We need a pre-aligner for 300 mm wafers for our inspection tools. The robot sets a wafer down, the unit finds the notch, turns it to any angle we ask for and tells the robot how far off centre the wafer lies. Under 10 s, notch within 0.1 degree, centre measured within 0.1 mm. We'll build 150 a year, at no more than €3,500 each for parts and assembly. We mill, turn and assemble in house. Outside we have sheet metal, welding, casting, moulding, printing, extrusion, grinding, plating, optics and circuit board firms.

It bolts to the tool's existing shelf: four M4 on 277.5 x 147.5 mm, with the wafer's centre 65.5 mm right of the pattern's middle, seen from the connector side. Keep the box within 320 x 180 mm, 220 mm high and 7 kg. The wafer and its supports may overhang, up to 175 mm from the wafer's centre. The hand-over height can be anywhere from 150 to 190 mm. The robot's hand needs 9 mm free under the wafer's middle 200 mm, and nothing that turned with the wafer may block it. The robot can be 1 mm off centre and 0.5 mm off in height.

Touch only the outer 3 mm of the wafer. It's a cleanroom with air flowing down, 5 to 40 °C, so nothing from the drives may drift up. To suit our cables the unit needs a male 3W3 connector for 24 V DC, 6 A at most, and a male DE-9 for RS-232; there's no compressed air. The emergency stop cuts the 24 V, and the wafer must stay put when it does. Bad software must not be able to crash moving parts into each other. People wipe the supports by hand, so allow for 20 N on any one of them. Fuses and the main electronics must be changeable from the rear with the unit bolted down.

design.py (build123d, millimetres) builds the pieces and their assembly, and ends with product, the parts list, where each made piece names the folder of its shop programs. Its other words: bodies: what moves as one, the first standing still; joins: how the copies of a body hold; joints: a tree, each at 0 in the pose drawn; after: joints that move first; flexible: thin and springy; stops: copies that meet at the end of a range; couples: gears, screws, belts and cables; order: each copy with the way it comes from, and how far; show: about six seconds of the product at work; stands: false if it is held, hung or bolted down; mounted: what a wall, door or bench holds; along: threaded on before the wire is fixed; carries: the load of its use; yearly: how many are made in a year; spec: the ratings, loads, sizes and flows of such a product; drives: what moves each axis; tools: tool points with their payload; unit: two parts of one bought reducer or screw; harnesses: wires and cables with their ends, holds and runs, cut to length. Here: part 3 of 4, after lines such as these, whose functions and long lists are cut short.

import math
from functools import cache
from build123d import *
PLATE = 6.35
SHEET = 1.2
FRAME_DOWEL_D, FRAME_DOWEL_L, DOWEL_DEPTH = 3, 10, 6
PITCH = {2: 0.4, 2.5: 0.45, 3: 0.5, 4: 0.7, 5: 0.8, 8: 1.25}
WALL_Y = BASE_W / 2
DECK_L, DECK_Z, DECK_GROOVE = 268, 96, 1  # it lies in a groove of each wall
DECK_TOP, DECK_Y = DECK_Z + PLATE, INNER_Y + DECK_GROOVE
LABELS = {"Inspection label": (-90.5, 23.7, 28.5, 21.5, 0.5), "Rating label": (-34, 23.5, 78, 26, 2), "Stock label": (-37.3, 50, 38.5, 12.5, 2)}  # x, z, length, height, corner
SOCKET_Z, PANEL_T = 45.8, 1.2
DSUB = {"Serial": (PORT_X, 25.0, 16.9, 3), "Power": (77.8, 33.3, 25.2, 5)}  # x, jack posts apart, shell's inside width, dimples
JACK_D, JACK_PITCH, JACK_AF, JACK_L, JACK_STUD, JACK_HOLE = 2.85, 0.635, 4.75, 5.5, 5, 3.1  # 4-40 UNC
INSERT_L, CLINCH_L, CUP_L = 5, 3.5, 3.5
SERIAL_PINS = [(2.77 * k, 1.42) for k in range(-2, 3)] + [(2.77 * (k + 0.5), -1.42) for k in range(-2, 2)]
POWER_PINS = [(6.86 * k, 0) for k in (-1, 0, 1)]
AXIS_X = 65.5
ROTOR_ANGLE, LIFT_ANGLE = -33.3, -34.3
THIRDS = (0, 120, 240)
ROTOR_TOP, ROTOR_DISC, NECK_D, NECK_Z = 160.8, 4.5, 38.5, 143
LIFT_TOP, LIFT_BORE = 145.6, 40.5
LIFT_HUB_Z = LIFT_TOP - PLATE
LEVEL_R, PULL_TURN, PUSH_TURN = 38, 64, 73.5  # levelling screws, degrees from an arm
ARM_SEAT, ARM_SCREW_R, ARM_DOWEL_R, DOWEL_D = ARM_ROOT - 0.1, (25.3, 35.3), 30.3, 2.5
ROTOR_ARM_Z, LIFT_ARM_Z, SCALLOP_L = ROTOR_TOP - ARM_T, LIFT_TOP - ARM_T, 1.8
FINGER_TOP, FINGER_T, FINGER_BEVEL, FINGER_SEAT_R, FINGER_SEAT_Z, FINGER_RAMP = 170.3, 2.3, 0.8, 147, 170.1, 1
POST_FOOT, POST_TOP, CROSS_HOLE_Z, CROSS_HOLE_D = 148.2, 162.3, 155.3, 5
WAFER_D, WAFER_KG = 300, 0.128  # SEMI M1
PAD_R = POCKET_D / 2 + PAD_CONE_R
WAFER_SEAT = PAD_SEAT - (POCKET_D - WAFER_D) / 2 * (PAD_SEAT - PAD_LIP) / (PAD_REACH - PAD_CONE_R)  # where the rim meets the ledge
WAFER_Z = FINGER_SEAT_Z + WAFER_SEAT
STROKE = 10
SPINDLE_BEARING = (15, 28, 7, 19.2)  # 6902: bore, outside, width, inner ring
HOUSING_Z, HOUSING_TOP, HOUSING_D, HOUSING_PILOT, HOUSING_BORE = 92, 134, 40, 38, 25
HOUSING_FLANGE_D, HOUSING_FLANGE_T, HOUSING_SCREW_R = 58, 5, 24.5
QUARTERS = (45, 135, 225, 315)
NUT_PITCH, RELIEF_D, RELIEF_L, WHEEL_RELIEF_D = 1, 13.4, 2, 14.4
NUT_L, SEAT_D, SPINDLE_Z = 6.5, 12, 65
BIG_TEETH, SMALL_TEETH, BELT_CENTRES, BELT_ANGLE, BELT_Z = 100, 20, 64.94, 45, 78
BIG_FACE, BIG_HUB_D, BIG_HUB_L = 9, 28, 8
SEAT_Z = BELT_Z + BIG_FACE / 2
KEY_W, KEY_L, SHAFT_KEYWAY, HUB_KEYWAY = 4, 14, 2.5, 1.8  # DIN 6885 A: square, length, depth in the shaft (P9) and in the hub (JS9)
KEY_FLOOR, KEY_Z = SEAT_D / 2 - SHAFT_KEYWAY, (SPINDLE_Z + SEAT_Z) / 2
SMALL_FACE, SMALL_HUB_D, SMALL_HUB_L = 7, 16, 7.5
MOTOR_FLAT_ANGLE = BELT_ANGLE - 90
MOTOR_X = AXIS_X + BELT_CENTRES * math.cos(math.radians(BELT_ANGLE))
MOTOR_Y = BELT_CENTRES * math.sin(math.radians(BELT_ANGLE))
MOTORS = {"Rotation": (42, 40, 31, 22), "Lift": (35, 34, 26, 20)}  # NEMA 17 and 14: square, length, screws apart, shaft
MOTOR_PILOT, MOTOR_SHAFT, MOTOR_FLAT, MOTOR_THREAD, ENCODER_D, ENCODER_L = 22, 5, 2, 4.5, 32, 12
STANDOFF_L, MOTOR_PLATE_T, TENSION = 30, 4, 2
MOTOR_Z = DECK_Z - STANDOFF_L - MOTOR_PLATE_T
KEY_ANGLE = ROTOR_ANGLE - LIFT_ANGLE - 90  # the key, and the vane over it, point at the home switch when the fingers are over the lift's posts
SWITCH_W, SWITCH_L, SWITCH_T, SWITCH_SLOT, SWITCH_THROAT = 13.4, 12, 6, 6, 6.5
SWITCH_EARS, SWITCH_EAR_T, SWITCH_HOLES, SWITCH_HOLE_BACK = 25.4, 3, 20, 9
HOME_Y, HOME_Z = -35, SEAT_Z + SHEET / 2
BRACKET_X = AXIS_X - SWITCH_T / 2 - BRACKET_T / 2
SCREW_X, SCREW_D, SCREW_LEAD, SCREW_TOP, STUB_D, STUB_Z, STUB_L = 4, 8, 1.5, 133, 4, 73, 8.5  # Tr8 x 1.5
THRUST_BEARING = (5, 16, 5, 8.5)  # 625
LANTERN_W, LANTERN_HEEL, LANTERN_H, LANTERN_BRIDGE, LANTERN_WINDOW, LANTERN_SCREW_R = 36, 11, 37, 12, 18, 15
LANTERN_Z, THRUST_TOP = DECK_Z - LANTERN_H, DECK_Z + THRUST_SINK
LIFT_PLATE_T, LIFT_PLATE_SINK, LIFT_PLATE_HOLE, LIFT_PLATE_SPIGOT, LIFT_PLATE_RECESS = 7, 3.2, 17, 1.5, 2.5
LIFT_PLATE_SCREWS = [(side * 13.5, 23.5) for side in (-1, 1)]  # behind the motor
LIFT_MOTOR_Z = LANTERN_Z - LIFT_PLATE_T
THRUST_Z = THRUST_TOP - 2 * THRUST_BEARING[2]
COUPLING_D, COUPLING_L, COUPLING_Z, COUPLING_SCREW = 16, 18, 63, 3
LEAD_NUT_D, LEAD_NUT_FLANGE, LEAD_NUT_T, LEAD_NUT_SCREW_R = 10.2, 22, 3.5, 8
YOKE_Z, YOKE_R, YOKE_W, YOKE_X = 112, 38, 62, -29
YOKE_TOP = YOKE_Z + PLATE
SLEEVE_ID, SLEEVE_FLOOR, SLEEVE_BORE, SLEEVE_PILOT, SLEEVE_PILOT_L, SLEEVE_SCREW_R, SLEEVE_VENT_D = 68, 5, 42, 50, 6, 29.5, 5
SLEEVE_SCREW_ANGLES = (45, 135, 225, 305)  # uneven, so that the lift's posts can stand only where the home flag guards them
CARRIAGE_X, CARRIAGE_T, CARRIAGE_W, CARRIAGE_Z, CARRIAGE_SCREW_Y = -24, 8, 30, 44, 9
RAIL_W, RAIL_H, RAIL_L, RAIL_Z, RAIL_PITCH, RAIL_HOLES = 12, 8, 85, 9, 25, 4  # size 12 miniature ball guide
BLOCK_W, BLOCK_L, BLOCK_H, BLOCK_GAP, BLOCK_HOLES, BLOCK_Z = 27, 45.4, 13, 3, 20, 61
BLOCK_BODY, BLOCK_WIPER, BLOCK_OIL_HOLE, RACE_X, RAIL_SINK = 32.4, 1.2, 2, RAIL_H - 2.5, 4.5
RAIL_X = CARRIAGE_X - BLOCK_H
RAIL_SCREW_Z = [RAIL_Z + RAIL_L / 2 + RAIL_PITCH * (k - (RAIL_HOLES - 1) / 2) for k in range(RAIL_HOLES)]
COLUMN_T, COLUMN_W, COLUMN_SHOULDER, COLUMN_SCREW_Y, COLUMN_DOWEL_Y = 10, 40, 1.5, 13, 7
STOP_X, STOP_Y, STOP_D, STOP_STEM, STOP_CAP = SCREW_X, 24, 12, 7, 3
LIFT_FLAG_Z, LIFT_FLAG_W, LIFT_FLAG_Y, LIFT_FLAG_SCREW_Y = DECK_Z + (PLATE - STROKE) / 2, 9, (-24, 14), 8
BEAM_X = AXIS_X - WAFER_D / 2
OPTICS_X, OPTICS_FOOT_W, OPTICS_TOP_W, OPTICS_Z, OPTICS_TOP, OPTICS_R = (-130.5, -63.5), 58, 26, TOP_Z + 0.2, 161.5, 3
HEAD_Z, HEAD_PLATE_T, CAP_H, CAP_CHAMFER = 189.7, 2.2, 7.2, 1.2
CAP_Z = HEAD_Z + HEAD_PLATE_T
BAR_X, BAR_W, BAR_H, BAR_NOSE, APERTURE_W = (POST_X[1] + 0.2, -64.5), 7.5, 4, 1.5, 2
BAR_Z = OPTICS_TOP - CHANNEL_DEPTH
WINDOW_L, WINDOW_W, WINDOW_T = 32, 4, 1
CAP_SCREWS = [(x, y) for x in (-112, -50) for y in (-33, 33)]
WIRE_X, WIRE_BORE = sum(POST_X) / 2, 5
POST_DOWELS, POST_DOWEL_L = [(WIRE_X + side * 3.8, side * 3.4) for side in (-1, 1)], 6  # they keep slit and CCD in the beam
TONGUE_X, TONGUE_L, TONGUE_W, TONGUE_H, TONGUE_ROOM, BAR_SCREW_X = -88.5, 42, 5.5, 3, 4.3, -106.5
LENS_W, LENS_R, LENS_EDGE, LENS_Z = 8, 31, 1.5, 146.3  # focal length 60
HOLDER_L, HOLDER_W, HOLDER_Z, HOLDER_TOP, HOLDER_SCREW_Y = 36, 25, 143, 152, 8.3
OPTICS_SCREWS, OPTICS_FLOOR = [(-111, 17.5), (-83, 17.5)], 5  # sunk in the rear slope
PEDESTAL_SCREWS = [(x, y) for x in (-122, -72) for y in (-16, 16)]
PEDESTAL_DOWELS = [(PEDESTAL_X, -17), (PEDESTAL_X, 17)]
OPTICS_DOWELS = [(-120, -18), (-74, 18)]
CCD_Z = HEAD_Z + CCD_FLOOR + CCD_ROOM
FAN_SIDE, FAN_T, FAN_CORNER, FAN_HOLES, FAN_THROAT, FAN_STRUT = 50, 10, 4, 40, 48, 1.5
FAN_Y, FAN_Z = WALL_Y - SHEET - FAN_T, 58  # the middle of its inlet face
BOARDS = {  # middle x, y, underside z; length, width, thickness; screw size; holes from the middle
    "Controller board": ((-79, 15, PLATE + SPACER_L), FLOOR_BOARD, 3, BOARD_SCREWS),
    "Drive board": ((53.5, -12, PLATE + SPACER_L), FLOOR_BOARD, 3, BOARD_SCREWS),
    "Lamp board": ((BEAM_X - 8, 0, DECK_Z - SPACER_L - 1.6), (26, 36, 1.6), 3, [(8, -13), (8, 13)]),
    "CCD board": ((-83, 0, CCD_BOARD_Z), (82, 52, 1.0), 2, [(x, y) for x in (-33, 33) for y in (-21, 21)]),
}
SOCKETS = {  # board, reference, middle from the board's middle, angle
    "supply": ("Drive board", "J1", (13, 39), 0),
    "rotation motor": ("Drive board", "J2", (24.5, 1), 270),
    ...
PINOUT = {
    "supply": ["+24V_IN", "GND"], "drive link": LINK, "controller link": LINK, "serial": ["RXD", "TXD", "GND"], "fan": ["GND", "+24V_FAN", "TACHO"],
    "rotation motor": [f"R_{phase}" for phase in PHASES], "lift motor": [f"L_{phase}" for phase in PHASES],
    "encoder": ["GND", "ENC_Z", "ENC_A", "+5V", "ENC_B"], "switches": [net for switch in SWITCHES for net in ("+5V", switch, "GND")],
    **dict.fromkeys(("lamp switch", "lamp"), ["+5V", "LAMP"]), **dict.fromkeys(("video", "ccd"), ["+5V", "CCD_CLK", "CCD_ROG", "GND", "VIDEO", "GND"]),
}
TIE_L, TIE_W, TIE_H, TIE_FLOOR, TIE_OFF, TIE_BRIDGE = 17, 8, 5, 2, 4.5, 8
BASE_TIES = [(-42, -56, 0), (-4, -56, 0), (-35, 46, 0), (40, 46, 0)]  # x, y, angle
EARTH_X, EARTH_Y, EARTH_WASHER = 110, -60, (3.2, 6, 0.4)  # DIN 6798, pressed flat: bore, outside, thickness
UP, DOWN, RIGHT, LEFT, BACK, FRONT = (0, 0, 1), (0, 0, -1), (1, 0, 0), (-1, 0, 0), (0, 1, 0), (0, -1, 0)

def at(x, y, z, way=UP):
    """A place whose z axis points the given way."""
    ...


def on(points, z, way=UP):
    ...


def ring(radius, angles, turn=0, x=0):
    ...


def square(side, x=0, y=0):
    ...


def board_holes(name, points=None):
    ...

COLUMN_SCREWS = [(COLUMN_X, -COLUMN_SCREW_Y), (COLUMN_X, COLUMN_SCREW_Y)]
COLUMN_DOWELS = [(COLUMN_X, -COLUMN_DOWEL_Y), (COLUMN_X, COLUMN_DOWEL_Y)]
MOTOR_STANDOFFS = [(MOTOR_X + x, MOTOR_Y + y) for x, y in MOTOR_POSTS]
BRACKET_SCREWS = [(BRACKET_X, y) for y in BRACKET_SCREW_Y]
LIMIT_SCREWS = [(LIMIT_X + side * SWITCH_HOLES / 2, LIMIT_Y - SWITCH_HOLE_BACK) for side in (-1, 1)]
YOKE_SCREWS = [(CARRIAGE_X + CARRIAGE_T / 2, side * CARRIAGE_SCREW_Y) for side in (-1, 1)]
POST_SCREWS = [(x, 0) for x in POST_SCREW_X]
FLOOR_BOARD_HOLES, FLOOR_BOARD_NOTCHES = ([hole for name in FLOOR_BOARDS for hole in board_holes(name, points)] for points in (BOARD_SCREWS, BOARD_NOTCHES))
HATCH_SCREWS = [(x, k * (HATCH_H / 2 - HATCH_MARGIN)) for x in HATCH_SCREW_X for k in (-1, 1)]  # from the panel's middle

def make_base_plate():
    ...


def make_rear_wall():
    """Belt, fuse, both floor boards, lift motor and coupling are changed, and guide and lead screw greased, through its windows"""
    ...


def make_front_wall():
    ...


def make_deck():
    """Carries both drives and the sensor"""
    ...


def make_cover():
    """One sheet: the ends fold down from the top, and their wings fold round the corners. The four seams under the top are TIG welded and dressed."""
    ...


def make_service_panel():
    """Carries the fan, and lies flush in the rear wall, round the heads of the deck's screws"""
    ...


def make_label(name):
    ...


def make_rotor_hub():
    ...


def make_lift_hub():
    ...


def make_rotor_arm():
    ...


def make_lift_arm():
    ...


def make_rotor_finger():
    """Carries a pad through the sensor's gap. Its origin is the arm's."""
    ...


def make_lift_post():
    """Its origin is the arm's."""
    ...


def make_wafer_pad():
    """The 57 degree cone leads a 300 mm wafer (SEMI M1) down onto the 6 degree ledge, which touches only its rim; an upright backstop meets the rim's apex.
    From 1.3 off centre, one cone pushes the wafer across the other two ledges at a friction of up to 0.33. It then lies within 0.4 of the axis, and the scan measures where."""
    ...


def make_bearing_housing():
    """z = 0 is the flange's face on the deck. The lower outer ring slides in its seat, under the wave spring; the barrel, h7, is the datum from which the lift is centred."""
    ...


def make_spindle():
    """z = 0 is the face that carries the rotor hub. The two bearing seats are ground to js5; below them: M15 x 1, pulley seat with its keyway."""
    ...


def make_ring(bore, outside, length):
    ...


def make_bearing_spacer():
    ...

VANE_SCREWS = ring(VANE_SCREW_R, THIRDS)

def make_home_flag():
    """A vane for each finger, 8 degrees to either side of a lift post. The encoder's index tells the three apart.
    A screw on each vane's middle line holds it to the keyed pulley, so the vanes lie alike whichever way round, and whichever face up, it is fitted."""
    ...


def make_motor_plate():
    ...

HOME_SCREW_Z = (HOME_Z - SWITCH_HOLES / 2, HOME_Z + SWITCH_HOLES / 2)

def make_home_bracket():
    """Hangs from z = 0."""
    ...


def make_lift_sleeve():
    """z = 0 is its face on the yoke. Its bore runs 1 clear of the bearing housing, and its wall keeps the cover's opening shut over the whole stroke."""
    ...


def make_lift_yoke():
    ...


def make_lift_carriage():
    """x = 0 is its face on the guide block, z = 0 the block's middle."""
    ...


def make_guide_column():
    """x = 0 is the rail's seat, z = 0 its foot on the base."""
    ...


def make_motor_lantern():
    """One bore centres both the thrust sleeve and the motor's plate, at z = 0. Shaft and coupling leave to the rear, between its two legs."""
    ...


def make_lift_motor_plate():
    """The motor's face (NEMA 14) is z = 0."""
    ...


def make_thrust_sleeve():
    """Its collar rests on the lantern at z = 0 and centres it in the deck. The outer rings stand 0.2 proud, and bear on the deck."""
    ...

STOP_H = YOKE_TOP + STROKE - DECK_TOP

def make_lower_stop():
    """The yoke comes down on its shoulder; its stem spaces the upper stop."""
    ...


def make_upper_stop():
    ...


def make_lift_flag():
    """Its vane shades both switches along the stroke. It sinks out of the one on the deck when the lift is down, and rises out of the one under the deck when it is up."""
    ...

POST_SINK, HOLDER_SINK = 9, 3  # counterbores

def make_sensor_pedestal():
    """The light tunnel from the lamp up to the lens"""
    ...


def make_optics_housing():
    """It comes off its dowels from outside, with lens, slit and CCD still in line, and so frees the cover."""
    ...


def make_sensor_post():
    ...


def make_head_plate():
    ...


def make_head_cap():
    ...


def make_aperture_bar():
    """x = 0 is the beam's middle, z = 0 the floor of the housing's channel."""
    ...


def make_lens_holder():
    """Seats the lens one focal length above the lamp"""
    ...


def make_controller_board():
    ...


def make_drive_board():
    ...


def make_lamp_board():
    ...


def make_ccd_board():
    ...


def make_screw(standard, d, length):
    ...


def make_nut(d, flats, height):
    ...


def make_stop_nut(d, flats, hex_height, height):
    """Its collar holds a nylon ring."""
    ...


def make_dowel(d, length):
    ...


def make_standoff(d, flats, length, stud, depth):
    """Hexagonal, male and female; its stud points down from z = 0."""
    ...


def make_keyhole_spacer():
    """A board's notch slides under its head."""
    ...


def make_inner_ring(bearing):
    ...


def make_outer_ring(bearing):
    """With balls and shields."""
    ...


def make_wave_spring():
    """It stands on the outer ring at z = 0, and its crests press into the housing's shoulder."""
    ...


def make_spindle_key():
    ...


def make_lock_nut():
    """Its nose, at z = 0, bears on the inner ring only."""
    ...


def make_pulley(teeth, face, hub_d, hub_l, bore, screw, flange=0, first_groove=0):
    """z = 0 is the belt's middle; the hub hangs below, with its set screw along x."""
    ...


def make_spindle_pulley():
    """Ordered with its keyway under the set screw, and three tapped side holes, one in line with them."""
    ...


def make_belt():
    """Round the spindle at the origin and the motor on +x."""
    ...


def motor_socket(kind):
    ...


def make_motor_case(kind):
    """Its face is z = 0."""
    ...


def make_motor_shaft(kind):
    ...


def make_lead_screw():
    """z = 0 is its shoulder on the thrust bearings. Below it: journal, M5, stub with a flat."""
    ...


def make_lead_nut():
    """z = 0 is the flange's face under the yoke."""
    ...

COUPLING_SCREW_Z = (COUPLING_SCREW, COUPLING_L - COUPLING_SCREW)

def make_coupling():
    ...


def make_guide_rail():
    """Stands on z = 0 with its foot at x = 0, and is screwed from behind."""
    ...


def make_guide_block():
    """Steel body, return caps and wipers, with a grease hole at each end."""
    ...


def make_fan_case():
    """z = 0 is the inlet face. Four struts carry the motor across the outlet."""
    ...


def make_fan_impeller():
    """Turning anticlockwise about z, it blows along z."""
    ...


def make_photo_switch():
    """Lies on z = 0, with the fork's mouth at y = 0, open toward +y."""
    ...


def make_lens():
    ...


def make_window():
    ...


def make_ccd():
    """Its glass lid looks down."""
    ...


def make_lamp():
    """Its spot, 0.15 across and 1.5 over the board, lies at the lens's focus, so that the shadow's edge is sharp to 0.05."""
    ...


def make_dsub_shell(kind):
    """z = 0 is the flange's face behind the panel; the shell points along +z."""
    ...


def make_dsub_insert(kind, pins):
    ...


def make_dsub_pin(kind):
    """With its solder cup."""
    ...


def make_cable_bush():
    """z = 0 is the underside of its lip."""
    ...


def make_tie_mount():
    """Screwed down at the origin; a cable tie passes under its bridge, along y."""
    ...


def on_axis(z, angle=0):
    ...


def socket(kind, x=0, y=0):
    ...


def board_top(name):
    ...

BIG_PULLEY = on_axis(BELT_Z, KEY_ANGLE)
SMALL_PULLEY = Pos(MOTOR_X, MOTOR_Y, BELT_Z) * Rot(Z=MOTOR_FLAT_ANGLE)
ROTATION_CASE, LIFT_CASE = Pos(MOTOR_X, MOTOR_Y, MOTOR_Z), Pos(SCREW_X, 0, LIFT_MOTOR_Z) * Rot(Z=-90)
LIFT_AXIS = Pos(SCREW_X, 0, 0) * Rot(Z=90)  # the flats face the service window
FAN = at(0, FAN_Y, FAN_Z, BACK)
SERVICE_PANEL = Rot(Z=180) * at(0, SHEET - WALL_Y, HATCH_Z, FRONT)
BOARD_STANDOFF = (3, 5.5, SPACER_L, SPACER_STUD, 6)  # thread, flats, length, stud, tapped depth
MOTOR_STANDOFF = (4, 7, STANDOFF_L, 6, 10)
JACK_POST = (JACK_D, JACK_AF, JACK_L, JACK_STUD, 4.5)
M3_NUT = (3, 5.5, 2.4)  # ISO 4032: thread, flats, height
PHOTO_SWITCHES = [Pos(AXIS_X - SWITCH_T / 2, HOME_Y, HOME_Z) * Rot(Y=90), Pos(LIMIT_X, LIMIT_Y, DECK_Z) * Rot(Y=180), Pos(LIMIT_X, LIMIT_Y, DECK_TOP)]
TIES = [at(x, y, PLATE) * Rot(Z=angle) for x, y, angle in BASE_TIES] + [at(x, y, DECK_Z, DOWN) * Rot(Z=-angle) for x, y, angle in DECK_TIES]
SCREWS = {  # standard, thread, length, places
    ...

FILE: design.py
    "Lift hub screw": ("ISO4762", 2.5, 8, on(ring(LEVEL_R, THIRDS, LIFT_ANGLE + PULL_TURN, AXIS_X), LIFT_TOP - 3.2)),
    "Levelling screw": ("ISO4026", 3, 5, on(ring(LEVEL_R, THIRDS, LIFT_ANGLE + PUSH_TURN, AXIS_X), LIFT_HUB_Z + 5)),
    "Panel screw": ("ISO7380", 3, 6, [SERVICE_PANEL * place for place in on(HATCH_SCREWS, SHEET)]),
    "Housing screw": ("ISO4762", 3, 10, on(ring(HOUSING_SCREW_R, QUARTERS, x=AXIS_X), DECK_TOP + HOUSING_FLANGE_T)),
    "Spindle pulley screw": ("ISO4026", 4, 6, [BIG_PULLEY * at(KEY_FLOOR + KEY_W + 6, 0, -(BIG_FACE + BIG_HUB_L) / 2, RIGHT)]),
    "Home flag screw": ("ISO4762", 3, 6, [BIG_PULLEY * place for place in on(VANE_SCREWS, BIG_FACE / 2 + SHEET)]),
    "Motor pulley screw": ("ISO4026", 3, 5, [SMALL_PULLEY * at(MOTOR_FLAT + 5, 0, -(SMALL_FACE + SMALL_HUB_L) / 2, RIGHT)]),
    "Rotation motor screw": ("ISO4762", 3, 8, on(square(MOTORS["Rotation"][2], MOTOR_X, MOTOR_Y), MOTOR_Z + MOTOR_PLATE_T)),
    "Motor plate screw": ("ISO4762", 4, 12, on(MOTOR_STANDOFFS, MOTOR_Z - 0.8, DOWN)),
    "Bracket screw": ("ISO4762", 3, 12, on(BRACKET_SCREWS, DECK_TOP)),
    "Home switch screw": ("ISO4762", 3, 8, [at(AXIS_X - SWITCH_T / 2 + SWITCH_EAR_T, HOME_Y - SWITCH_HOLE_BACK, z, RIGHT) for z in HOME_SCREW_Z]),
    "Lantern screw": ("ISO4762", 3, 12, on(ring(LANTERN_SCREW_R, QUARTERS, 45, SCREW_X), DECK_TOP)),
    "Lift motor screw": ("ISO4762", 3, 8, on(square(MOTORS["Lift"][2], SCREW_X), LANTERN_Z - LIFT_PLATE_SINK)),
    "Lift plate screw": ("ISO4762", 4, 16, [at(SCREW_X + x, y, LIFT_MOTOR_Z, DOWN) for x, y in LIFT_PLATE_SCREWS]),
    "Coupling screw": ("ISO4026", 3, 5, [LIFT_AXIS * at(flat + 5, 0, COUPLING_Z + z, RIGHT) for flat, z in zip((MOTOR_FLAT, STUB_D / 2 - 0.5), COUPLING_SCREW_Z)]),
    "Column top screw": ("ISO4762", 4, 16, on(COLUMN_SCREWS, DECK_TOP)),
    "Column foot screw": ("ISO10642", 4, 16, on(COLUMN_SCREWS, 0, DOWN)),
    "Rail screw": ("ISO4762", 4, 12, [at(RAIL_X - COLUMN_T + RAIL_SINK, 0, z, LEFT) for z in RAIL_SCREW_Z]),
    "Carriage screw": ("ISO4762", 3, 8, [at(CARRIAGE_X + CARRIAGE_T - 3, y, z, RIGHT) for y, z in square(BLOCK_HOLES, 0, BLOCK_Z)]),
    "Flag screw": ("ISO4762", 3, 6, [at(CARRIAGE_X - SHEET, side * LIFT_FLAG_SCREW_Y, LIFT_FLAG_Z, LEFT) for side in (-1, 1)]),
    "Yoke screw": ("ISO4762", 4, 16, on(YOKE_SCREWS, YOKE_TOP)),
    "Lead nut screw": ("ISO4762", 3, 10, on(ring(LEAD_NUT_SCREW_R, QUARTERS, x=SCREW_X), YOKE_TOP)),
    "Sleeve screw": ("ISO4762", 3, 10, on(ring(SLEEVE_SCREW_R, SLEEVE_SCREW_ANGLES, x=AXIS_X), YOKE_TOP + SLEEVE_FLOOR)),
    "Stop screw": ("ISO4762", 4, 35, [at(STOP_X, STOP_Y, DECK_TOP + STOP_H + STOP_CAP)]),
    "Limit switch screw": ("ISO4762", 3, 16, on(LIMIT_SCREWS, DECK_TOP + SWITCH_EAR_T)),
    "Pedestal screw": ("ISO4762", 4, 16, on(PEDESTAL_SCREWS, DECK_Z, DOWN)),
    "Optics screw": ("ISO4762", 4, 12, on(OPTICS_SCREWS, OPTICS_Z + OPTICS_FLOOR)),
    "Lens holder screw": ("ISO4762", 2.5, 10, [at(BEAM_X, side * HOLDER_SCREW_Y, HOLDER_Z + HOLDER_SINK, DOWN) for side in (-1, 1)]),
    "Aperture screw": ("ISO4762", 2, 10, [at(BAR_SCREW_X, 0, OPTICS_Z + POST_SINK, DOWN)]),
    "Post screw": ("ISO4762", 2.5, 16, on(POST_SCREWS, OPTICS_Z + POST_SINK, DOWN)),
    "Head plate screw": ("ISO10642", 2.5, 8, on(POST_SCREWS, CAP_Z)),
    "Head cap screw": ("ISO10642", 2, 6, on(CAP_SCREWS, HEAD_Z, DOWN)),
    "CCD board screw": ("ISO7045", 2, 5, on(board_holes("CCD board"), board_top("CCD board"))),
    "Lamp board screw": ("ISO7045", 3, 6, on(board_holes("Lamp board"), BOARDS["Lamp board"][0][2], DOWN)),
    "Board screw": ("ISO4762", 3, 6, on(FLOOR_BOARD_HOLES, board_top("Drive board"))),
    "Fan screw": ("ISO7380", 3, 16, [FAN * place for place in on(square(FAN_HOLES), FAN_T + SHEET)]),
    "Tie mount screw": ("ISO7045", 3, 6, [place * Pos(Z=TIE_FLOOR) for place in TIES]),
    "Earth screw": ("ISO7045", 3, 6, [at(EARTH_X, EARTH_Y, PLATE + EARTH_WASHER[2])]),
}


def screws(name):
    *size, places = SCREWS[name]
    return [place * make_screw(*size) for place in places]


if __name__ == "__main__":
    assembly = Compound(children=[
        Location() * make_base_plate(),  # Base plate-1
        Pos(0, -WALL_Y) * make_front_wall(),  # Front wall-1
        Pos(0, WALL_Y) * Rot(Z=180) * make_rear_wall(),  # Rear wall-1
        Pos(Z=DECK_Z) * make_deck(),  # Deck-1
        Location() * make_cover(),  # Cover-1
        SERVICE_PANEL * make_service_panel(),  # Service panel-1
        *screws("Wall screw"),  # Wall screw
        *screws("Top cover screw"),  # Top cover screw
        *screws("End cover screw"),  # End cover screw
        *screws("Panel screw"),  # Panel screw
        *screws("Port plug"),  # Port plug
        at(LABELS["Inspection label"][0], -WALL_Y, LABELS["Inspection label"][1], FRONT) * make_label("Inspection label"),  # Inspection label-1
        at(LABELS["Rating label"][0], -WALL_Y, LABELS["Rating label"][1], FRONT) * make_label("Rating label"),  # Rating label-1
        at(LABELS["Stock label"][0], -WALL_Y, LABELS["Stock label"][1], FRONT) * make_label("Stock label"),  # Stock label-1

        socket("Serial") * make_dsub_shell("Serial"),  # Serial connector-1
        socket("Serial") * make_dsub_insert("Serial", SERIAL_PINS),  # Serial insulator-1
        *[socket("Serial", x, y) * make_dsub_pin("Serial") for x, y in SERIAL_PINS],  # Serial contact
        socket("Power") * make_dsub_shell("Power"),  # Power connector-1
        socket("Power") * make_dsub_insert("Power", POWER_PINS),  # Power insulator-1
        *[socket("Power", x, y) * make_dsub_pin("Power") for x, y in POWER_PINS],  # Power contact
        *[at(x + side * posts / 2, -WALL_Y, SOCKET_Z, FRONT) * make_standoff(*JACK_POST) for x, posts, _, _ in DSUB.values() for side in (-1, 1)],  # Jack post

        on_axis(NECK_Z, ROTOR_ANGLE) * make_rotor_hub(),  # Rotor hub-1
        *[on_axis(ROTOR_ARM_Z, ROTOR_ANGLE + a) * make_rotor_arm() for a in THIRDS],  # Rotor arm
        *[on_axis(ROTOR_ARM_Z, ROTOR_ANGLE + a) * make_rotor_finger() for a in THIRDS],  # Rotor finger
        *screws("Finger screw"),  # Finger screw
        *[on_axis(FINGER_SEAT_Z, ROTOR_ANGLE + a) * Pos(PAD_R, 0) * make_wafer_pad() for a in THIRDS],  # Wafer pad
        *[on_axis(ROTOR_TOP - ROTOR_DISC, ROTOR_ANGLE + a) * Pos(ARM_DOWEL_R, 0) * make_dowel(DOWEL_D, 4) for a in THIRDS],  # Rotor dowel
        *screws("Rotor arm screw"),  # Rotor arm screw
        *screws("Rotor hub screw"),  # Rotor hub screw
        on_axis(LIFT_HUB_Z, LIFT_ANGLE) * make_lift_hub(),  # Lift hub-1
        *[on_axis(LIFT_ARM_Z, LIFT_ANGLE + a) * make_lift_arm() for a in THIRDS],  # Lift arm
        *[on_axis(LIFT_ARM_Z, LIFT_ANGLE + a) * make_lift_post() for a in THIRDS],  # Lift post
        *screws("Lift post screw"),  # Lift post screw
        *[on_axis(POST_TOP, LIFT_ANGLE + a) * Pos(PAD_R, 0) * make_wafer_pad() for a in THIRDS],  # Wafer pad
        *[on_axis(LIFT_HUB_Z, LIFT_ANGLE + a) * Pos(ARM_DOWEL_R, 0) * make_dowel(DOWEL_D, 6) for a in THIRDS],  # Lift dowel
        *screws("Lift arm screw"),  # Lift arm screw
        *screws("Lift hub screw"),  # Lift hub screw
        *screws("Levelling screw"),  # Levelling screw

        on_axis(DECK_TOP) * make_bearing_housing(),  # Bearing housing-1
        *screws("Housing screw"),  # Housing screw
        on_axis(NECK_Z, KEY_ANGLE) * make_spindle(),  # Spindle-1
        *[on_axis(z) * make_inner_ring(SPINDLE_BEARING) for z in (HOUSING_TOP - SPINDLE_BEARING[2], HOUSING_Z)],  # Spindle bearing inner
        *[on_axis(z) * make_outer_ring(SPINDLE_BEARING) for z in (HOUSING_TOP - SPINDLE_BEARING[2], HOUSING_Z)],  # Spindle bearing outer
        on_axis(HOUSING_Z + SPINDLE_BEARING[2]) * make_bearing_spacer(),  # Bearing spacer-1
        on_axis(HOUSING_Z + SPINDLE_BEARING[2]) * make_wave_spring(),  # Wave spring-1
        on_axis(HOUSING_Z) * make_lock_nut(),  # Lock nut-1
        on_axis(KEY_Z, KEY_ANGLE) * make_spindle_key(),  # Spindle key-1
        on_axis(SEAT_Z, KEY_ANGLE) * make_home_flag(),  # Home flag-1
        *screws("Home flag screw"),  # Home flag screw
        BIG_PULLEY * make_spindle_pulley(),  # Spindle pulley-1
        *screws("Spindle pulley screw"),  # Spindle pulley screw
        SMALL_PULLEY * make_pulley(SMALL_TEETH, SMALL_FACE, SMALL_HUB_D, SMALL_HUB_L, MOTOR_SHAFT, 3, 1.2),  # Motor pulley-1
        *screws("Motor pulley screw"),  # Motor pulley screw
        on_axis(BELT_Z, BELT_ANGLE) * make_belt(),  # Belt-1
        ROTATION_CASE * make_motor_case("Rotation"),  # Rotation motor case-1
        ROTATION_CASE * Rot(Z=MOTOR_FLAT_ANGLE) * make_motor_shaft("Rotation"),  # Rotation motor shaft-1
        ROTATION_CASE * make_motor_plate(),  # Motor plate-1
        *screws("Rotation motor screw"),  # Rotation motor screw
        *[place * make_standoff(*MOTOR_STANDOFF) for place in on(MOTOR_STANDOFFS, DECK_Z, DOWN)],  # Motor standoff
        *[place * make_ring(4.3, 9, 0.8) for place in on(MOTOR_STANDOFFS, MOTOR_Z, DOWN)],  # Motor plate washer
        *screws("Motor plate screw"),  # Motor plate screw
        Pos(BRACKET_X, 0, DECK_Z) * make_home_bracket(),  # Home bracket-1
        *screws("Bracket screw"),  # Bracket screw
        *[place * make_photo_switch() for place in PHOTO_SWITCHES],
        *screws("Home switch screw"),  # Home switch screw

        on_axis(YOKE_TOP) * make_lift_sleeve(),  # Lift sleeve-1
        *screws("Sleeve screw"),  # Sleeve screw
        Pos(Z=YOKE_Z) * make_lift_yoke(),  # Lift yoke-1
        *screws("Yoke screw"),  # Yoke screw
        Pos(CARRIAGE_X, 0, BLOCK_Z) * make_lift_carriage(),  # Lift carriage-1
        *screws("Carriage screw"),  # Carriage screw
        Pos(RAIL_X, 0, PLATE) * make_guide_column(),  # Guide column-1
        *[place * make_dowel(FRAME_DOWEL_D, FRAME_DOWEL_L) for place in on(COLUMN_DOWELS, DECK_TOP, DOWN)],  # Column dowel
        *screws("Column top screw"),  # Column top screw
        *screws("Column foot screw"),  # Column foot screw
        Pos(RAIL_X, 0, RAIL_Z) * make_guide_rail(),  # Guide rail-1
        Pos(RAIL_X, 0, BLOCK_Z) * make_guide_block(),  # Guide block-1
        *screws("Rail screw"),  # Rail screw
        Pos(SCREW_X, 0, LANTERN_Z) * make_motor_lantern(),  # Motor lantern-1
        *screws("Lantern screw"),  # Lantern screw
        Pos(SCREW_X, 0, DECK_Z) * make_thrust_sleeve(),  # Thrust sleeve-1
        *[LIFT_AXIS * Pos(Z=THRUST_Z + k * THRUST_BEARING[2]) * make_inner_ring(THRUST_BEARING) for k in range(2)],  # Thrust bearing inner
        *[LIFT_AXIS * Pos(Z=THRUST_Z + k * THRUST_BEARING[2]) * make_outer_ring(THRUST_BEARING) for k in range(2)],  # Thrust bearing outer
        LIFT_AXIS * Pos(Z=THRUST_TOP) * make_lead_screw(),  # Lead screw-1
        Pos(SCREW_X, 0, YOKE_Z) * make_lead_nut(),  # Lead nut-1
        *screws("Lead nut screw"),  # Lead nut screw
        at(SCREW_X, 0, THRUST_Z, DOWN) * make_stop_nut(5, 8, 4.7, 6.2),  # Thrust nut-1
        LIFT_AXIS * Pos(Z=COUPLING_Z) * make_coupling(),  # Coupling-1
        *screws("Coupling screw"),  # Coupling screw
        LIFT_CASE * make_motor_case("Lift"),  # Lift motor case-1
        LIFT_AXIS * Pos(Z=LIFT_MOTOR_Z) * make_motor_shaft("Lift"),  # Lift motor shaft-1
        Pos(SCREW_X, 0, LIFT_MOTOR_Z) * make_lift_motor_plate(),  # Lift motor plate-1
        *screws("Lift motor screw"),  # Lift motor screw
        *screws("Lift plate screw"),  # Lift plate screw
        Pos(STOP_X, STOP_Y, DECK_TOP) * make_lower_stop(),  # Lower stop-1
        Pos(STOP_X, STOP_Y, DECK_TOP + STOP_H) * make_upper_stop(),  # Upper stop-1
        *screws("Stop screw"),  # Stop screw
        at(CARRIAGE_X - SHEET, 0, LIFT_FLAG_Z, RIGHT) * make_lift_flag(),  # Lift flag-1
        *screws("Flag screw"),  # Flag screw
        *screws("Limit switch screw"),  # Limit switch screw
        *[place * make_nut(*M3_NUT) for place in on(LIMIT_SCREWS, DECK_Z - SWITCH_EAR_T, DOWN)],  # Limit switch nut

        Pos(Z=DECK_TOP) * make_sensor_pedestal(),  # Sensor pedestal-1
        *[place * make_dowel(FRAME_DOWEL_D, FRAME_DOWEL_L) for place in on(PEDESTAL_DOWELS, DECK_TOP - DOWEL_DEPTH) + on(OPTICS_DOWELS, OPTICS_Z + DOWEL_DEPTH, DOWN)],  # Pedestal dowel
        *screws("Pedestal screw"),  # Pedestal screw
        Pos(Z=OPTICS_Z) * make_optics_housing(),  # Optics housing-1
        *screws("Optics screw"),  # Optics screw
        Pos(BEAM_X, 0, HOLDER_Z) * make_lens_holder(),  # Lens holder-1
        Pos(BEAM_X, 0, LENS_Z) * make_lens(),  # Lens-1
        *screws("Lens holder screw"),  # Lens holder screw
        Pos(BEAM_X, 0, BAR_Z) * make_aperture_bar(),  # Aperture bar-1
        *screws("Aperture screw"),  # Aperture screw
        Pos(BEAM_X, 0, BAR_Z + BAR_H - WINDOW_T) * make_window(),  # Window-1
        Pos(Z=OPTICS_TOP) * make_sensor_post(),  # Sensor post-1
        *[place * make_dowel(DOWEL_D, POST_DOWEL_L) for place in on(POST_DOWELS, OPTICS_TOP - POST_DOWEL_L / 2)],  # Post dowel
        *screws("Post screw"),  # Post screw
        Pos(Z=HEAD_Z) * make_head_plate(),  # Head plate-1
        *screws("Head plate screw"),  # Head plate screw
        Pos(WIRE_X, 0, CAP_Z) * make_cable_bush(),  # Cable bush-1
        Pos(Z=CAP_Z) * make_head_cap(),  # Head cap-1
        *screws("Head cap screw"),  # Head cap screw
        Pos(BOARDS["CCD board"][0]) * make_ccd_board(),  # CCD board-1
        Pos(BEAM_X, 0, CCD_Z) * make_ccd(),  # CCD-1
        *screws("CCD board screw"),  # CCD board screw
        Pos(BOARDS["Lamp board"][0]) * make_lamp_board(),  # Lamp board-1
        Pos(BEAM_X, 0, board_top("Lamp board")) * make_lamp(),  # Lamp-1
        *screws("Lamp board screw"),  # Lamp board screw

        FAN * make_fan_case(),  # Fan case-1
        FAN * make_fan_impeller(),  # Fan impeller-1
        *screws("Fan screw"),  # Fan screw
        *[FAN * place * make_stop_nut(*M3_NUT, 4) for place in on(square(FAN_HOLES), 0, DOWN)],  # Fan nut

        Pos(BOARDS["Controller board"][0]) * make_controller_board(),  # Controller board-1
        Pos(BOARDS["Drive board"][0]) * make_drive_board(),  # Drive board-1
        *[place * make_standoff(*BOARD_STANDOFF) for place in on(FLOOR_BOARD_HOLES, PLATE) + on(board_holes("Lamp board"), DECK_Z, DOWN)],  # Board standoff
        *[place * make_keyhole_spacer() for place in on(FLOOR_BOARD_NOTCHES, PLATE)],  # Keyhole spacer
        *screws("Board screw"),  # Board screw
        *[place * make_tie_mount() for place in TIES],  # Tie mount
        *screws("Tie mount screw"),  # Tie mount screw
        Pos(EARTH_X, EARTH_Y, PLATE) * make_ring(*EARTH_WASHER),  # Earth washer-1
        *screws("Earth screw"),  # Earth screw
    ])


# ================================================================ the product
def made(material, finish, *names):
    return {name: {"folder": name.lower().replace(" ", "_"), "material": material, "finish": finish} for name in names}


def unit(name, material, finish, grams, threads=()):
    return {"bought": name, "material": material, "finish": finish, "grams": grams, **({"threads": list(threads)} if threads else {})}


def thread(d, start, end, male=False, pitch=None):
    return {"male": male, "d": d, "pitch": pitch or PITCH[d], "from": list(start), "to": list(end)}


def stock_screw(standard, d, length):
    if standard == "JCIS":
        return unit(f"countersunk instrument screw JCIS 10-70 M{d}x{length}", "stainless steel", "stainless steel", 0.14, [thread(d, (0, 0, -0.6 * d), (0, 0, -length), True)])
    return {"bought": f"{standard} M{d}x{length}", "finish": "stainless steel"}


def standoff_threads(d, flats, length, stud, depth, pitch=None):
    return [thread(d, (0, 0, 0), (0, 0, -stud), True, pitch), thread(d, (0, 0, length), (0, 0, length - depth), pitch=pitch)]


def motor_threads(kind):
    return [thread(3, (x, y, 0), (x, y, -MOTOR_THREAD)) for x, y in square(MOTORS[kind][2])]


def dsub_threads(kind):
    return [thread(JACK_D, (side * DSUB[kind][1] / 2, 0, 0), (side * DSUB[kind][1] / 2, 0, -CLINCH_L), pitch=JACK_PITCH) for side in (-1, 1)]


def copies(name, last=None, first=1):
    return [f"{name}-{k}" for k in range(first, (last or len(SCREWS[name][3])) + 1)]


def put(names, way=None, travel=20, **more):
    step = {"put": [names] if isinstance(names, str) else names, **more}
    return {**step, "from": list(way), "travel": travel} if way else step


def drive_in(name, last=None, first=1, **more):
    """Screws go in along their own axis."""
    _, _, length, places = SCREWS[name]
    return put(copies(name, last, first), [round(v, 6) for v in Plane(places[first - 1]).z_dir], length + 15, **more)


def group(name, *steps):
    return {"group": name, "steps": list(steps)}


def tips(name, first_pad):
    """Each pad is pressed in on the bench, before its finger or post goes on the arm."""
    return [step for k, tip in enumerate(copies(name, 3)) for step in (group(f"tip {first_pad + k}", put(tip), put(f"Wafer pad-{first_pad + k}", UP)), put(f"@tip {first_pad + k}", UP))]


def xyz(vector):
    return [round(v, 2) + 0.0 for v in vector]


def plug(name, **more):
    board, ref, _, _ = SOCKETS[name]
    return {"board": f"{board}-1", "ref": ref, **more}


def end(copy, by, place, **more):
    """The wires leave along the place's z axis, in a row along its x axis."""
    return {"on": copy, "by": by, "at": xyz(place.position), "out": xyz(Plane(place).z_dir), "row": xyz(Plane(place).x_dir), **more}


def cups(kind, pins):
    """The solder cups of a D-sub, by their names."""
    behind = at(0, 0, -INSERT_L - CUP_L, DOWN)
    return end(f"{kind} connector-1", "solder", socket(kind) * behind, pins={name: xyz((socket(kind, *pin) * behind).position) for name, pin in pins.items()})


def tie(number, bundle):
    place = TIES[number - 1] * Pos(TIE_BRIDGE, 0, TIE_H + bundle / 2)
    return {"tie": f"Tie mount-{number}", "at": xyz(place.position), "along": xyz(Plane(place).x_dir)}


def wires(name, to, colours, gauge="AWG26", amps=0.05, pins=None):
    """A wire from each pin of a board's socket to the same pin of the other end, or to the pins given."""
    return [[net, f"{name}.{k}", pins[k - 1] if pins else f"{to}.{k}", f"{gauge} {colour}", amps] for k, (net, colour) in enumerate(zip(PINOUT[name], colours.split()), 1)]


def motor_lead(kind, case, amps, run):
    name, keyed = f"{kind.lower()} motor", "by the length of its lead"
    return {"name": f"{kind} motor", "after": "@deck",
            "ends": {name: plug(name, keyed=keyed), "motor": end(f"{kind} motor case-1", "JST PH 6", case * motor_socket(kind), keyed=keyed)},
            "runs": [{"via": [name, *run, "motor"], "cover": "twisted"}],
            "wires": wires(name, None, "blue red green black", "AWG24", amps, [f"motor.{pin}" for pin in (6, 3, 1, 4)])}


ALUMINIUM, TIP_ALLOY, STAINLESS, BAR_STEEL, PAD_PLASTIC = "aluminium 6061-T6", "aluminium 7075-T6", "stainless steel 304", "stainless steel 303", "PEEK"
ARM_STEEL = "stainless steel 17-4PH"  # the sheet is bought aged, in condition H1150
ROTATION_MOTOR = "stepper motor NEMA 17 x 40, 24 V 1.2 A 0.4 N m, with 2000-line encoder"
LIFT_MOTOR = "stepper motor NEMA 14 x 34, 24 V 0.8 A 0.14 N m"
LEAD_SCREW = "lead screw Tr8x1.5 with machined end and bronze flange nut"
GUIDE = "miniature linear ball guide size 12, long block with wipers, light preload, tapped rail 85, stainless, cleanroom grease"
EXHAUST_FAN = "axial fan 50 x 50 x 10, 24 V 1.5 W, ball bearing, with tacho lead"
SERIAL = "D-sub connector DE-9 male, solder cups, 4-40 clinch nuts"
POWER = "D-sub power connector 3W3 male 20 A, solder cups, 4-40 clinch nuts"

# Supplies and loads, with the harness that reaches each:
#   Supply: 24 V DC, 6 A at most, from the host tool through the power connector (A1 plus, A3 return) to the drive board's slow 2 A fuse and reverse-polarity switch.
#     The unit draws 0.83 A. The host's emergency stop cuts it.
#   Earth: from A2 to its own screw in the base.
#   Link: 5 V, 0.3 A from the drive board's converter and a 0.75 A resettable fuse to the controller board, which makes 3.3 V; step, direction, enable and fault lines; RS-232 to pins 2, 3 and 5.
#   Rotation motor, 1.2 A a phase, and Lift motor, 0.8 A a phase: from a driver each on the drive board.
#   Fan: 24 V, 60 mA behind a 0.2 A resettable fuse of its own; its tacho line goes on through the Link, which also carries the line of the ready lamp behind the vents.
#   Encoder (5 V, 50 mA; A, B, index) and Switches (5 V, 15 mA each; 1 rotor home, 2 lift up, 3 lift down): to inputs of the controller board.
#   Lamp: 5 V, 45 mA, switched by the controller board. Sensor: 5 V, 20 mA, two clocks and the video line, down the post from the CCD board.
# Air: the fan blows about 2.5 l/s out through the service panel. It comes in through the vents, past both motors and the drive board,
#   and down through the gaps round the hubs, so that no warm air or wear from the drives rises to the wafer. At 20 W it leaves 7 K warmer.
# Guarding: the carriers move in the open, and the hubs close on each other; the host tool's interlocked enclosure must keep hands away.
#   The arms are no handles: a rotor arm's tenon is at 0.6 of yield with 31 N on the pad, and its screw then carries 300 N. A wafer puts 0.43 N on each.
# Interlock: a lift pad can meet a finger within 2.3 degrees, and a vane darkens the home switch within 8. Gates on the controller board, behind the processor,
#   then pass no upward step to the lift, and no step to the rotor unless the lift is down. Both permits need light: the lift-down switch is lit only in the lowest 0.8
#   of the stroke, and a pad reaches the fingers at 1.8. A dead or unplugged switch counts as dark and withdraws its permit; with the plug off, the lift can only sink.
# Lift: the ball guide alone leads it. Carrier and wafer overhang the lead screw with 0.3 N m, a hundredth of the moment that the block bears.
# Hand-over: the robot serves only the rotor, with the lift down, where a wafer passes between cones and sensor jaw with 2.2 to spare. The lift only holds it while the rotor indexes.
product = {
    "name": "Edge-contact pre-aligner for 300 mm wafers",
    "yearly": 150,
    "pieces": {
        **made(ALUMINIUM, "nickel", "Base plate", "Front wall", "Rear wall", "Deck", "Optics housing", "Sensor post", "Head cap"),
        **made(ALUMINIUM, "anodised aluminium", "Rotor hub", "Lift hub", "Lift sleeve",
               "Bearing housing", "Motor plate", "Home bracket", "Lift yoke", "Lift carriage", "Guide column", "Motor lantern", "Lift motor plate", "Thrust sleeve"),
        **made(ALUMINIUM, "black anodised", "Sensor pedestal", "Head plate", "Lens holder", "Aperture bar"),
        **made(STAINLESS, "stainless steel", "Cover", "Service panel", "Home flag", "Lift flag"),
        **made(BAR_STEEL, "stainless steel", "Spindle", "Bearing spacer", "Lower stop", "Upper stop"),
        **made(TIP_ALLOY, "anodised aluminium", "Rotor finger", "Lift post"),
        **made(ARM_STEEL, "stainless steel", "Rotor arm", "Lift arm"),
        **made(PAD_PLASTIC, "#b99c74 plastic", "Wafer pad"),
        **made("FR4", "green plastic", *BOARDS),
        **{name: stock_screw(*size) for name, (*size, _) in SCREWS.items()},
        **{name: unit(f"self-adhesive polyester label {length} x {height}", "PET", "white plastic", 0.2) for name, (_, _, length, height, _) in LABELS.items()},
        "Rotor dowel": {"bought": "ISO2338 2.5x4", "finish": "stainless steel"},
        "Lift dowel": {"bought": "ISO2338 2.5x6", "finish": "stainless steel"},
        "Post dowel": {"bought": "ISO2338 2.5x6", "finish": "stainless steel"},
        "Pedestal dowel": {"bought": "ISO2338 3x10", "finish": "stainless steel"},
        "Column dowel": {"bought": "ISO2338 3x10", "finish": "stainless steel"},
        "Thrust nut": {"bought": "ISO7040 M5", "finish": "stainless steel"},
        "Limit switch nut": {"bought": "ISO4032 M3", "finish": "stainless steel"},
        "Fan nut": {"bought": "ISO10511 M3", "finish": "stainless steel"},
        "Motor plate washer": {"bought": "ISO7089 M4", "finish": "stainless steel"},
        "Earth washer": unit("serrated lock washer DIN 6798 A for M3", "stainless steel", "stainless steel", 0.06),
        "Spindle bearing inner": {"bought": "BEARING 6902"},
        "Spindle bearing outer": {"bought": "BEARING 6902"},
        "Thrust bearing inner": {"bought": "BEARING 625"},
        "Thrust bearing outer": {"bought": "BEARING 625"},
        "Wave spring": {**unit("wave spring washer for a bearing of 28, free height 3, 65 N at 2", "stainless spring steel 301", "stainless steel", 0.6), "flexible": True},
        "Spindle key": unit(f"parallel key DIN 6885 A {KEY_W} x {KEY_W} x {KEY_L}", "stainless steel", "stainless steel", 1.7),
        "Lock nut": unit("self-locking bearing nut M15x1", "steel", "blackened steel", 11, [thread(15, (0, 0, 0), (0, 0, -NUT_L), pitch=NUT_PITCH)]),
        "Spindle pulley": unit("timing pulley 2GT, 100 teeth, bore 12 with keyway 4, three M3 side holes on a circle of 50", "aluminium", "aluminium", 81,
                               [thread(4, (BIG_HUB_D / 2, 0, -(BIG_FACE + BIG_HUB_L) / 2), (SEAT_D / 2 + HUB_KEYWAY, 0, -(BIG_FACE + BIG_HUB_L) / 2)),
                                *[thread(3, (x, y, BIG_FACE / 2), (x, y, -BIG_FACE / 2)) for x, y in VANE_SCREWS]]),
        "Motor pulley": unit("timing pulley 2GT, 20 teeth, bore 5, flanged", "aluminium", "aluminium", 6,
                             [thread(3, (SMALL_HUB_D / 2, 0, -(SMALL_FACE + SMALL_HUB_L) / 2), (MOTOR_SHAFT / 2, 0, -(SMALL_FACE + SMALL_HUB_L) / 2))]),
        "Belt": unit("timing belt 2GT 260 x 6, corded polyurethane", "rubber PU", "black rubber", 2),
        "Rotation motor case": unit(ROTATION_MOTOR, "steel", "black paint", 300, motor_threads("Rotation")),
        "Rotation motor shaft": unit(ROTATION_MOTOR, "steel", "steel", 9),
        "Lift motor case": unit(LIFT_MOTOR, "steel", "black paint", 165, motor_threads("Lift")),
        "Lift motor shaft": unit(LIFT_MOTOR, "steel", "steel", 8),
        "Lead screw": unit(LEAD_SCREW, "stainless steel", "stainless steel", 15, [thread(5, (0, 0, THRUST_Z - THRUST_TOP + 1), (0, 0, STUB_Z + STUB_L - THRUST_TOP), True)]),
        "Lead nut": unit(LEAD_SCREW, "bronze", "bronze", 12, [thread(3, (x, y, 0), (x, y, -LEAD_NUT_T)) for x, y in ring(LEAD_NUT_SCREW_R, QUARTERS)]),
        "Coupling": unit("beam coupling 16 x 18, bores 5 and 4", "aluminium", "aluminium", 8, [thread(3, (COUPLING_D / 2, 0, z), (MOTOR_SHAFT / 2, 0, z)) for z in COUPLING_SCREW_Z]),
        "Guide rail": unit(GUIDE, "stainless steel", "stainless steel", 55, [thread(4, (0, 0, z - RAIL_Z), (RAIL_H, 0, z - RAIL_Z)) for z in RAIL_SCREW_Z]),
        "Guide block": unit(GUIDE, "stainless steel", "stainless steel", 54, [thread(3, (BLOCK_H, y, z), (BLOCK_H - 3.5, y, z)) for y, z in square(BLOCK_HOLES)]),
        "Fan case": unit(EXHAUST_FAN, "PBT", "black plastic", 14),
        "Fan impeller": unit(EXHAUST_FAN, "PBT", "black plastic", 6),
        "Photo switch": unit("slotted photo sensor, gap 6, 5 V 15 mA, light-on open collector, with leads", "PBT", "black plastic", 3),
        "Motor standoff": unit("hexagon spacer M4 x 30, male and female", "stainless steel", "stainless steel", 9, standoff_threads(*MOTOR_STANDOFF)),
        "Board standoff": unit("hexagon spacer M3 x 8, male and female", "brass", "nickel", 1.7, standoff_threads(*BOARD_STANDOFF)),
        "Keyhole spacer": unit("keyhole board spacer M3 x 8, male", "brass", "nickel", 2.2, standoff_threads(*BOARD_STANDOFF)[:1]),
        "Jack post": unit("D-sub jack post 4-40", "brass", "brass", 0.9, standoff_threads(*JACK_POST, JACK_PITCH)),
        "Serial connector": unit(SERIAL, "steel", "nickel", 4, dsub_threads("Serial")),
        "Serial insulator": unit(SERIAL, "PBT", "black plastic", 1),
        "Serial contact": unit(SERIAL, "brass", "gold", 0.1),
        "Power connector": unit(POWER, "steel", "nickel", 5, dsub_threads("Power")),
        "Power insulator": unit(POWER, "PBT", "#0c2a1e plastic", 1.3),
        "Power contact": unit(POWER, "brass", "gold", 1),
        "Lens": unit("plano-convex cylinder lens 30 x 8, f 60", "glass", "clear", 2.7),
        "Window": unit("optical window 32 x 4 x 1", "glass", "clear", 0.3),
        "CCD": unit("linear CCD sensor, 2048 pixels of 14 um, 5 V, DIP-22", "ceramic", "dark grey plastic", 4),
        "Lamp": unit("point-source infrared emitter, 850 nm, 50 mA, flat-window TO-18 on an insulating pad", "steel", "gold", 0.3),
        "Cable bush": unit("insulating cable bush for a hole of 5", "PA6", "black plastic", 0.02),
        "Tie mount": unit("screw-on cable tie mount", "PA6", "white plastic", 0.4),
    },
    "bodies": {
        "frame": ["Base plate-1"],
        "rotor": ["Spindle-1", "Rotor hub-1", *copies("Rotor arm", 3), *copies("Wafer pad", 3), *copies("Rotor dowel", 3), *copies("Rotor arm screw"), *copies("Rotor hub screw"),
                  *copies("Rotor finger", 3), *copies("Finger screw"), *copies("Spindle bearing inner", 2), "Bearing spacer-1", "Lock nut-1", "Home flag-1",
                  *copies("Home flag screw"), "Spindle key-1", "Spindle pulley-1", "Spindle pulley screw-1"],
        "motor shaft": ["Rotation motor shaft-1", "Motor pulley-1", "Motor pulley screw-1"],
        "lift carrier": ["Guide block-1", "Lift carriage-1", "Lift yoke-1", "Lift sleeve-1", "Lift hub-1", "Lift flag-1", "Lead nut-1", *copies("Lift arm", 3), *copies("Wafer pad", 6, 4),
                         *copies("Lift post", 3), *copies("Lift dowel", 3),
                         *[copy for name in ("Lift arm screw", "Lift post screw", "Lift hub screw", "Levelling screw", "Sleeve screw", "Yoke screw", "Carriage screw",
                                             "Flag screw", "Lead nut screw") for copy in copies(name)]],
        "lift shaft": ["Lead screw-1", "Lift motor shaft-1", "Coupling-1", *copies("Coupling screw"), "Thrust nut-1", *copies("Thrust bearing inner", 2)],
        "impeller": ["Fan impeller-1"],
    },
    # the set screws, and all screws of the rotor and the lift carrier, also take a removable threadlocker
    "joins": [
        *[[pad_copy, tip, "press"] for pad_copy, tip in zip(copies("Wafer pad", 6), copies("Rotor finger", 3) + copies("Lift post", 3))],
        ["Spindle key-1", "Spindle-1", "press"],
        *[[dowel, "Rotor hub-1", "press"] for dowel in copies("Rotor dowel", 3)],
        *[[dowel, "Lift hub-1", "press"] for dowel in copies("Lift dowel", 3)],
        *[[dowel, "Deck-1", "press"] for dowel in copies("Pedestal dowel", 2) + copies("Column dowel", 2)],
        *[[dowel, "Optics housing-1", "press"] for dowel in copies("Pedestal dowel", 4, 3) + copies("Post dowel", 2)],
        *[[f"{kind} insulator-1", f"{kind} connector-1", "crimp"] for kind in DSUB],
        *[[contact, "Serial insulator-1", "press"] for contact in copies("Serial contact", len(SERIAL_PINS))],
        *[[contact, "Power insulator-1", "press"] for contact in copies("Power contact", len(POWER_PINS))],
        *[[f"{name}-1", "Front wall-1", "glue"] for name in LABELS],
        ["Cable bush-1", "Head plate-1", "glue"],
        ["Window-1", "Aperture bar-1", "glue"],
        ["Lens-1", "Lens holder-1", "glue"],
        ["CCD-1", "CCD board-1", "solder"],
        ["Lamp-1", "Lamp board-1", "solder"],
    ],
    "joints": [
        {"name": "rotation", "type": "hinge", "on": "frame", "moves": "rotor", "at": [AXIS_X, 0, HOUSING_TOP], "axis": UP},
        {"name": "rotation motor", "type": "hinge", "on": "frame", "moves": "motor shaft", "at": [MOTOR_X, MOTOR_Y, MOTOR_Z], "axis": UP},
        # the interlock lets it rise only with the rotor's fingers between its posts
        {"name": "lift", "type": "slide", "on": "frame", "moves": "lift carrier", "at": [RAIL_X + RAIL_H, 0, BLOCK_Z], "axis": UP, "range": [0, STROKE], "after": {"rotation": 45}},
        {"name": "lift screw", "type": "hinge", "on": "frame", "moves": "lift shaft", "at": [SCREW_X, 0, THRUST_TOP], "axis": UP},
        {"name": "fan", "type": "hinge", "on": "frame", "moves": "impeller", "at": [0, FAN_Y + FAN_T / 2, FAN_Z], "axis": BACK},
    ],
    "stops": [
        {"joint": "lift", "at": 0, "between": ["Lift yoke-1", "Lower stop-1"]},
        {"joint": "lift", "at": STROKE, "between": ["Lift yoke-1", "Upper stop-1"]},
    ],
    "couples": [
        {"follows": "rotation motor", "drive": "rotation", "ratio": BIG_TEETH / SMALL_TEETH, "between": ["Motor pulley-1", "Spindle pulley-1"], "belt": "Belt-1"},
        {"follows": "lift screw", "drive": "lift", "ratio": -360 / SCREW_LEAD, "between": ["Lead screw-1", "Lead nut-1"], "unit": True},
    ],
    "drives": [
        # 0.28 N m running and 0.4 N m holding, through 5:1 at 95%; the encoder gives 40,000 counts a turn, or 0.009 degree
        {"joint": "rotation", "by": ["Rotation motor case-1", "Rotation motor shaft-1"], "rated": 1.3, "peak": 1.9, "speed": 360, "brake": False},
        # 0.075 N m running and 0.125 N m starting, through a self-locking lead of 1.5 at 30%
        {"joint": "lift", "by": ["Lift motor case-1", "Lift motor shaft-1"], "rated": 90, "peak": 150, "speed": 15, "brake": False},
        # 5000 turns a minute
        {"joint": "fan", "by": ["Fan case-1", "Fan impeller-1"], "rated": 0.001, "peak": 0.002, "speed": 30000, "brake": False},
    ],
    "tools": [
        {"on": "Rotor hub-1", "at": [AXIS_X, 0, WAFER_Z], "payload_kg": WAFER_KG},
        {"on": "Lift hub-1", "at": [AXIS_X, 0, POST_TOP + WAFER_SEAT], "payload_kg": WAFER_KG},
    ],
    "carries": [{"on": copies("Wafer pad", 3), "newtons": 1.3}, {"on": copies("Wafer pad", 6, 4), "newtons": 1.3}],
    "stands": False,  # four M4 bolts hold it to the host tool
    "mounted": ["Base plate-1"],
    "order": [
        put("Base plate-1"),
        put(copies("Board standoff", 4) + copies("Keyhole spacer", 4), UP),
        put(["Controller board-1", "Drive board-1"], path=[[0, 7, 0], [0, 0, 20]]),
        drive_in("Board screw"),
        put(copies("Tie mount", len(BASE_TIES)), UP),
        drive_in("Tie mount screw", len(BASE_TIES)),
        group("connector wall",
              put("Front wall-1"),
              put(["Serial connector-1", "Serial insulator-1", *copies("Serial contact", 9)], BACK),
              put(["Power connector-1", "Power insulator-1", *copies("Power contact", 3)], BACK),
              put(copies("Jack post", 4), FRONT),
              drive_in("Port plug")),
        put("@connector wall", FRONT, 30),
        drive_in("Wall screw", 3),
        put("Earth washer-1", UP),
        drive_in("Earth screw"),
        group("spindle",
              put("Spindle-1"),
              put(["Spindle bearing inner-1", "Spindle bearing outer-1"], DOWN, 80),  # both bearings are pushed on by their inner rings; the outer ones slip into the housing
              put("Bearing spacer-1", DOWN, 70),
              put("Bearing housing-1", DOWN, 80),
              put("Wave spring-1", DOWN, 45),
              put(["Spindle bearing inner-2", "Spindle bearing outer-2"], DOWN, 40),
              put("Lock nut-1", DOWN, 35)),
        group("lantern",
              put("Motor lantern-1"),
              put("Thrust sleeve-1", UP),
              put(["Thrust bearing inner-1", "Thrust bearing outer-1"], UP),
              put(["Thrust bearing inner-2", "Thrust bearing outer-2"], UP)),
        group("guide",
              put("Guide column-1"),
              put(["Guide rail-1", "Guide block-1"], RIGHT),
              drive_in("Rail screw"),
              group("carriage", put("Lift carriage-1"), put("Lift flag-1", LEFT), drive_in("Flag screw")),
              put("@carriage", RIGHT),
              drive_in("Carriage screw")),
        group("rotation motor",
              put(["Rotation motor case-1", "Rotation motor shaft-1"]),
              put("Motor plate-1", UP, 30),
              drive_in("Rotation motor screw"),
              put("Motor pulley-1", UP, 25),
              drive_in("Motor pulley screw")),
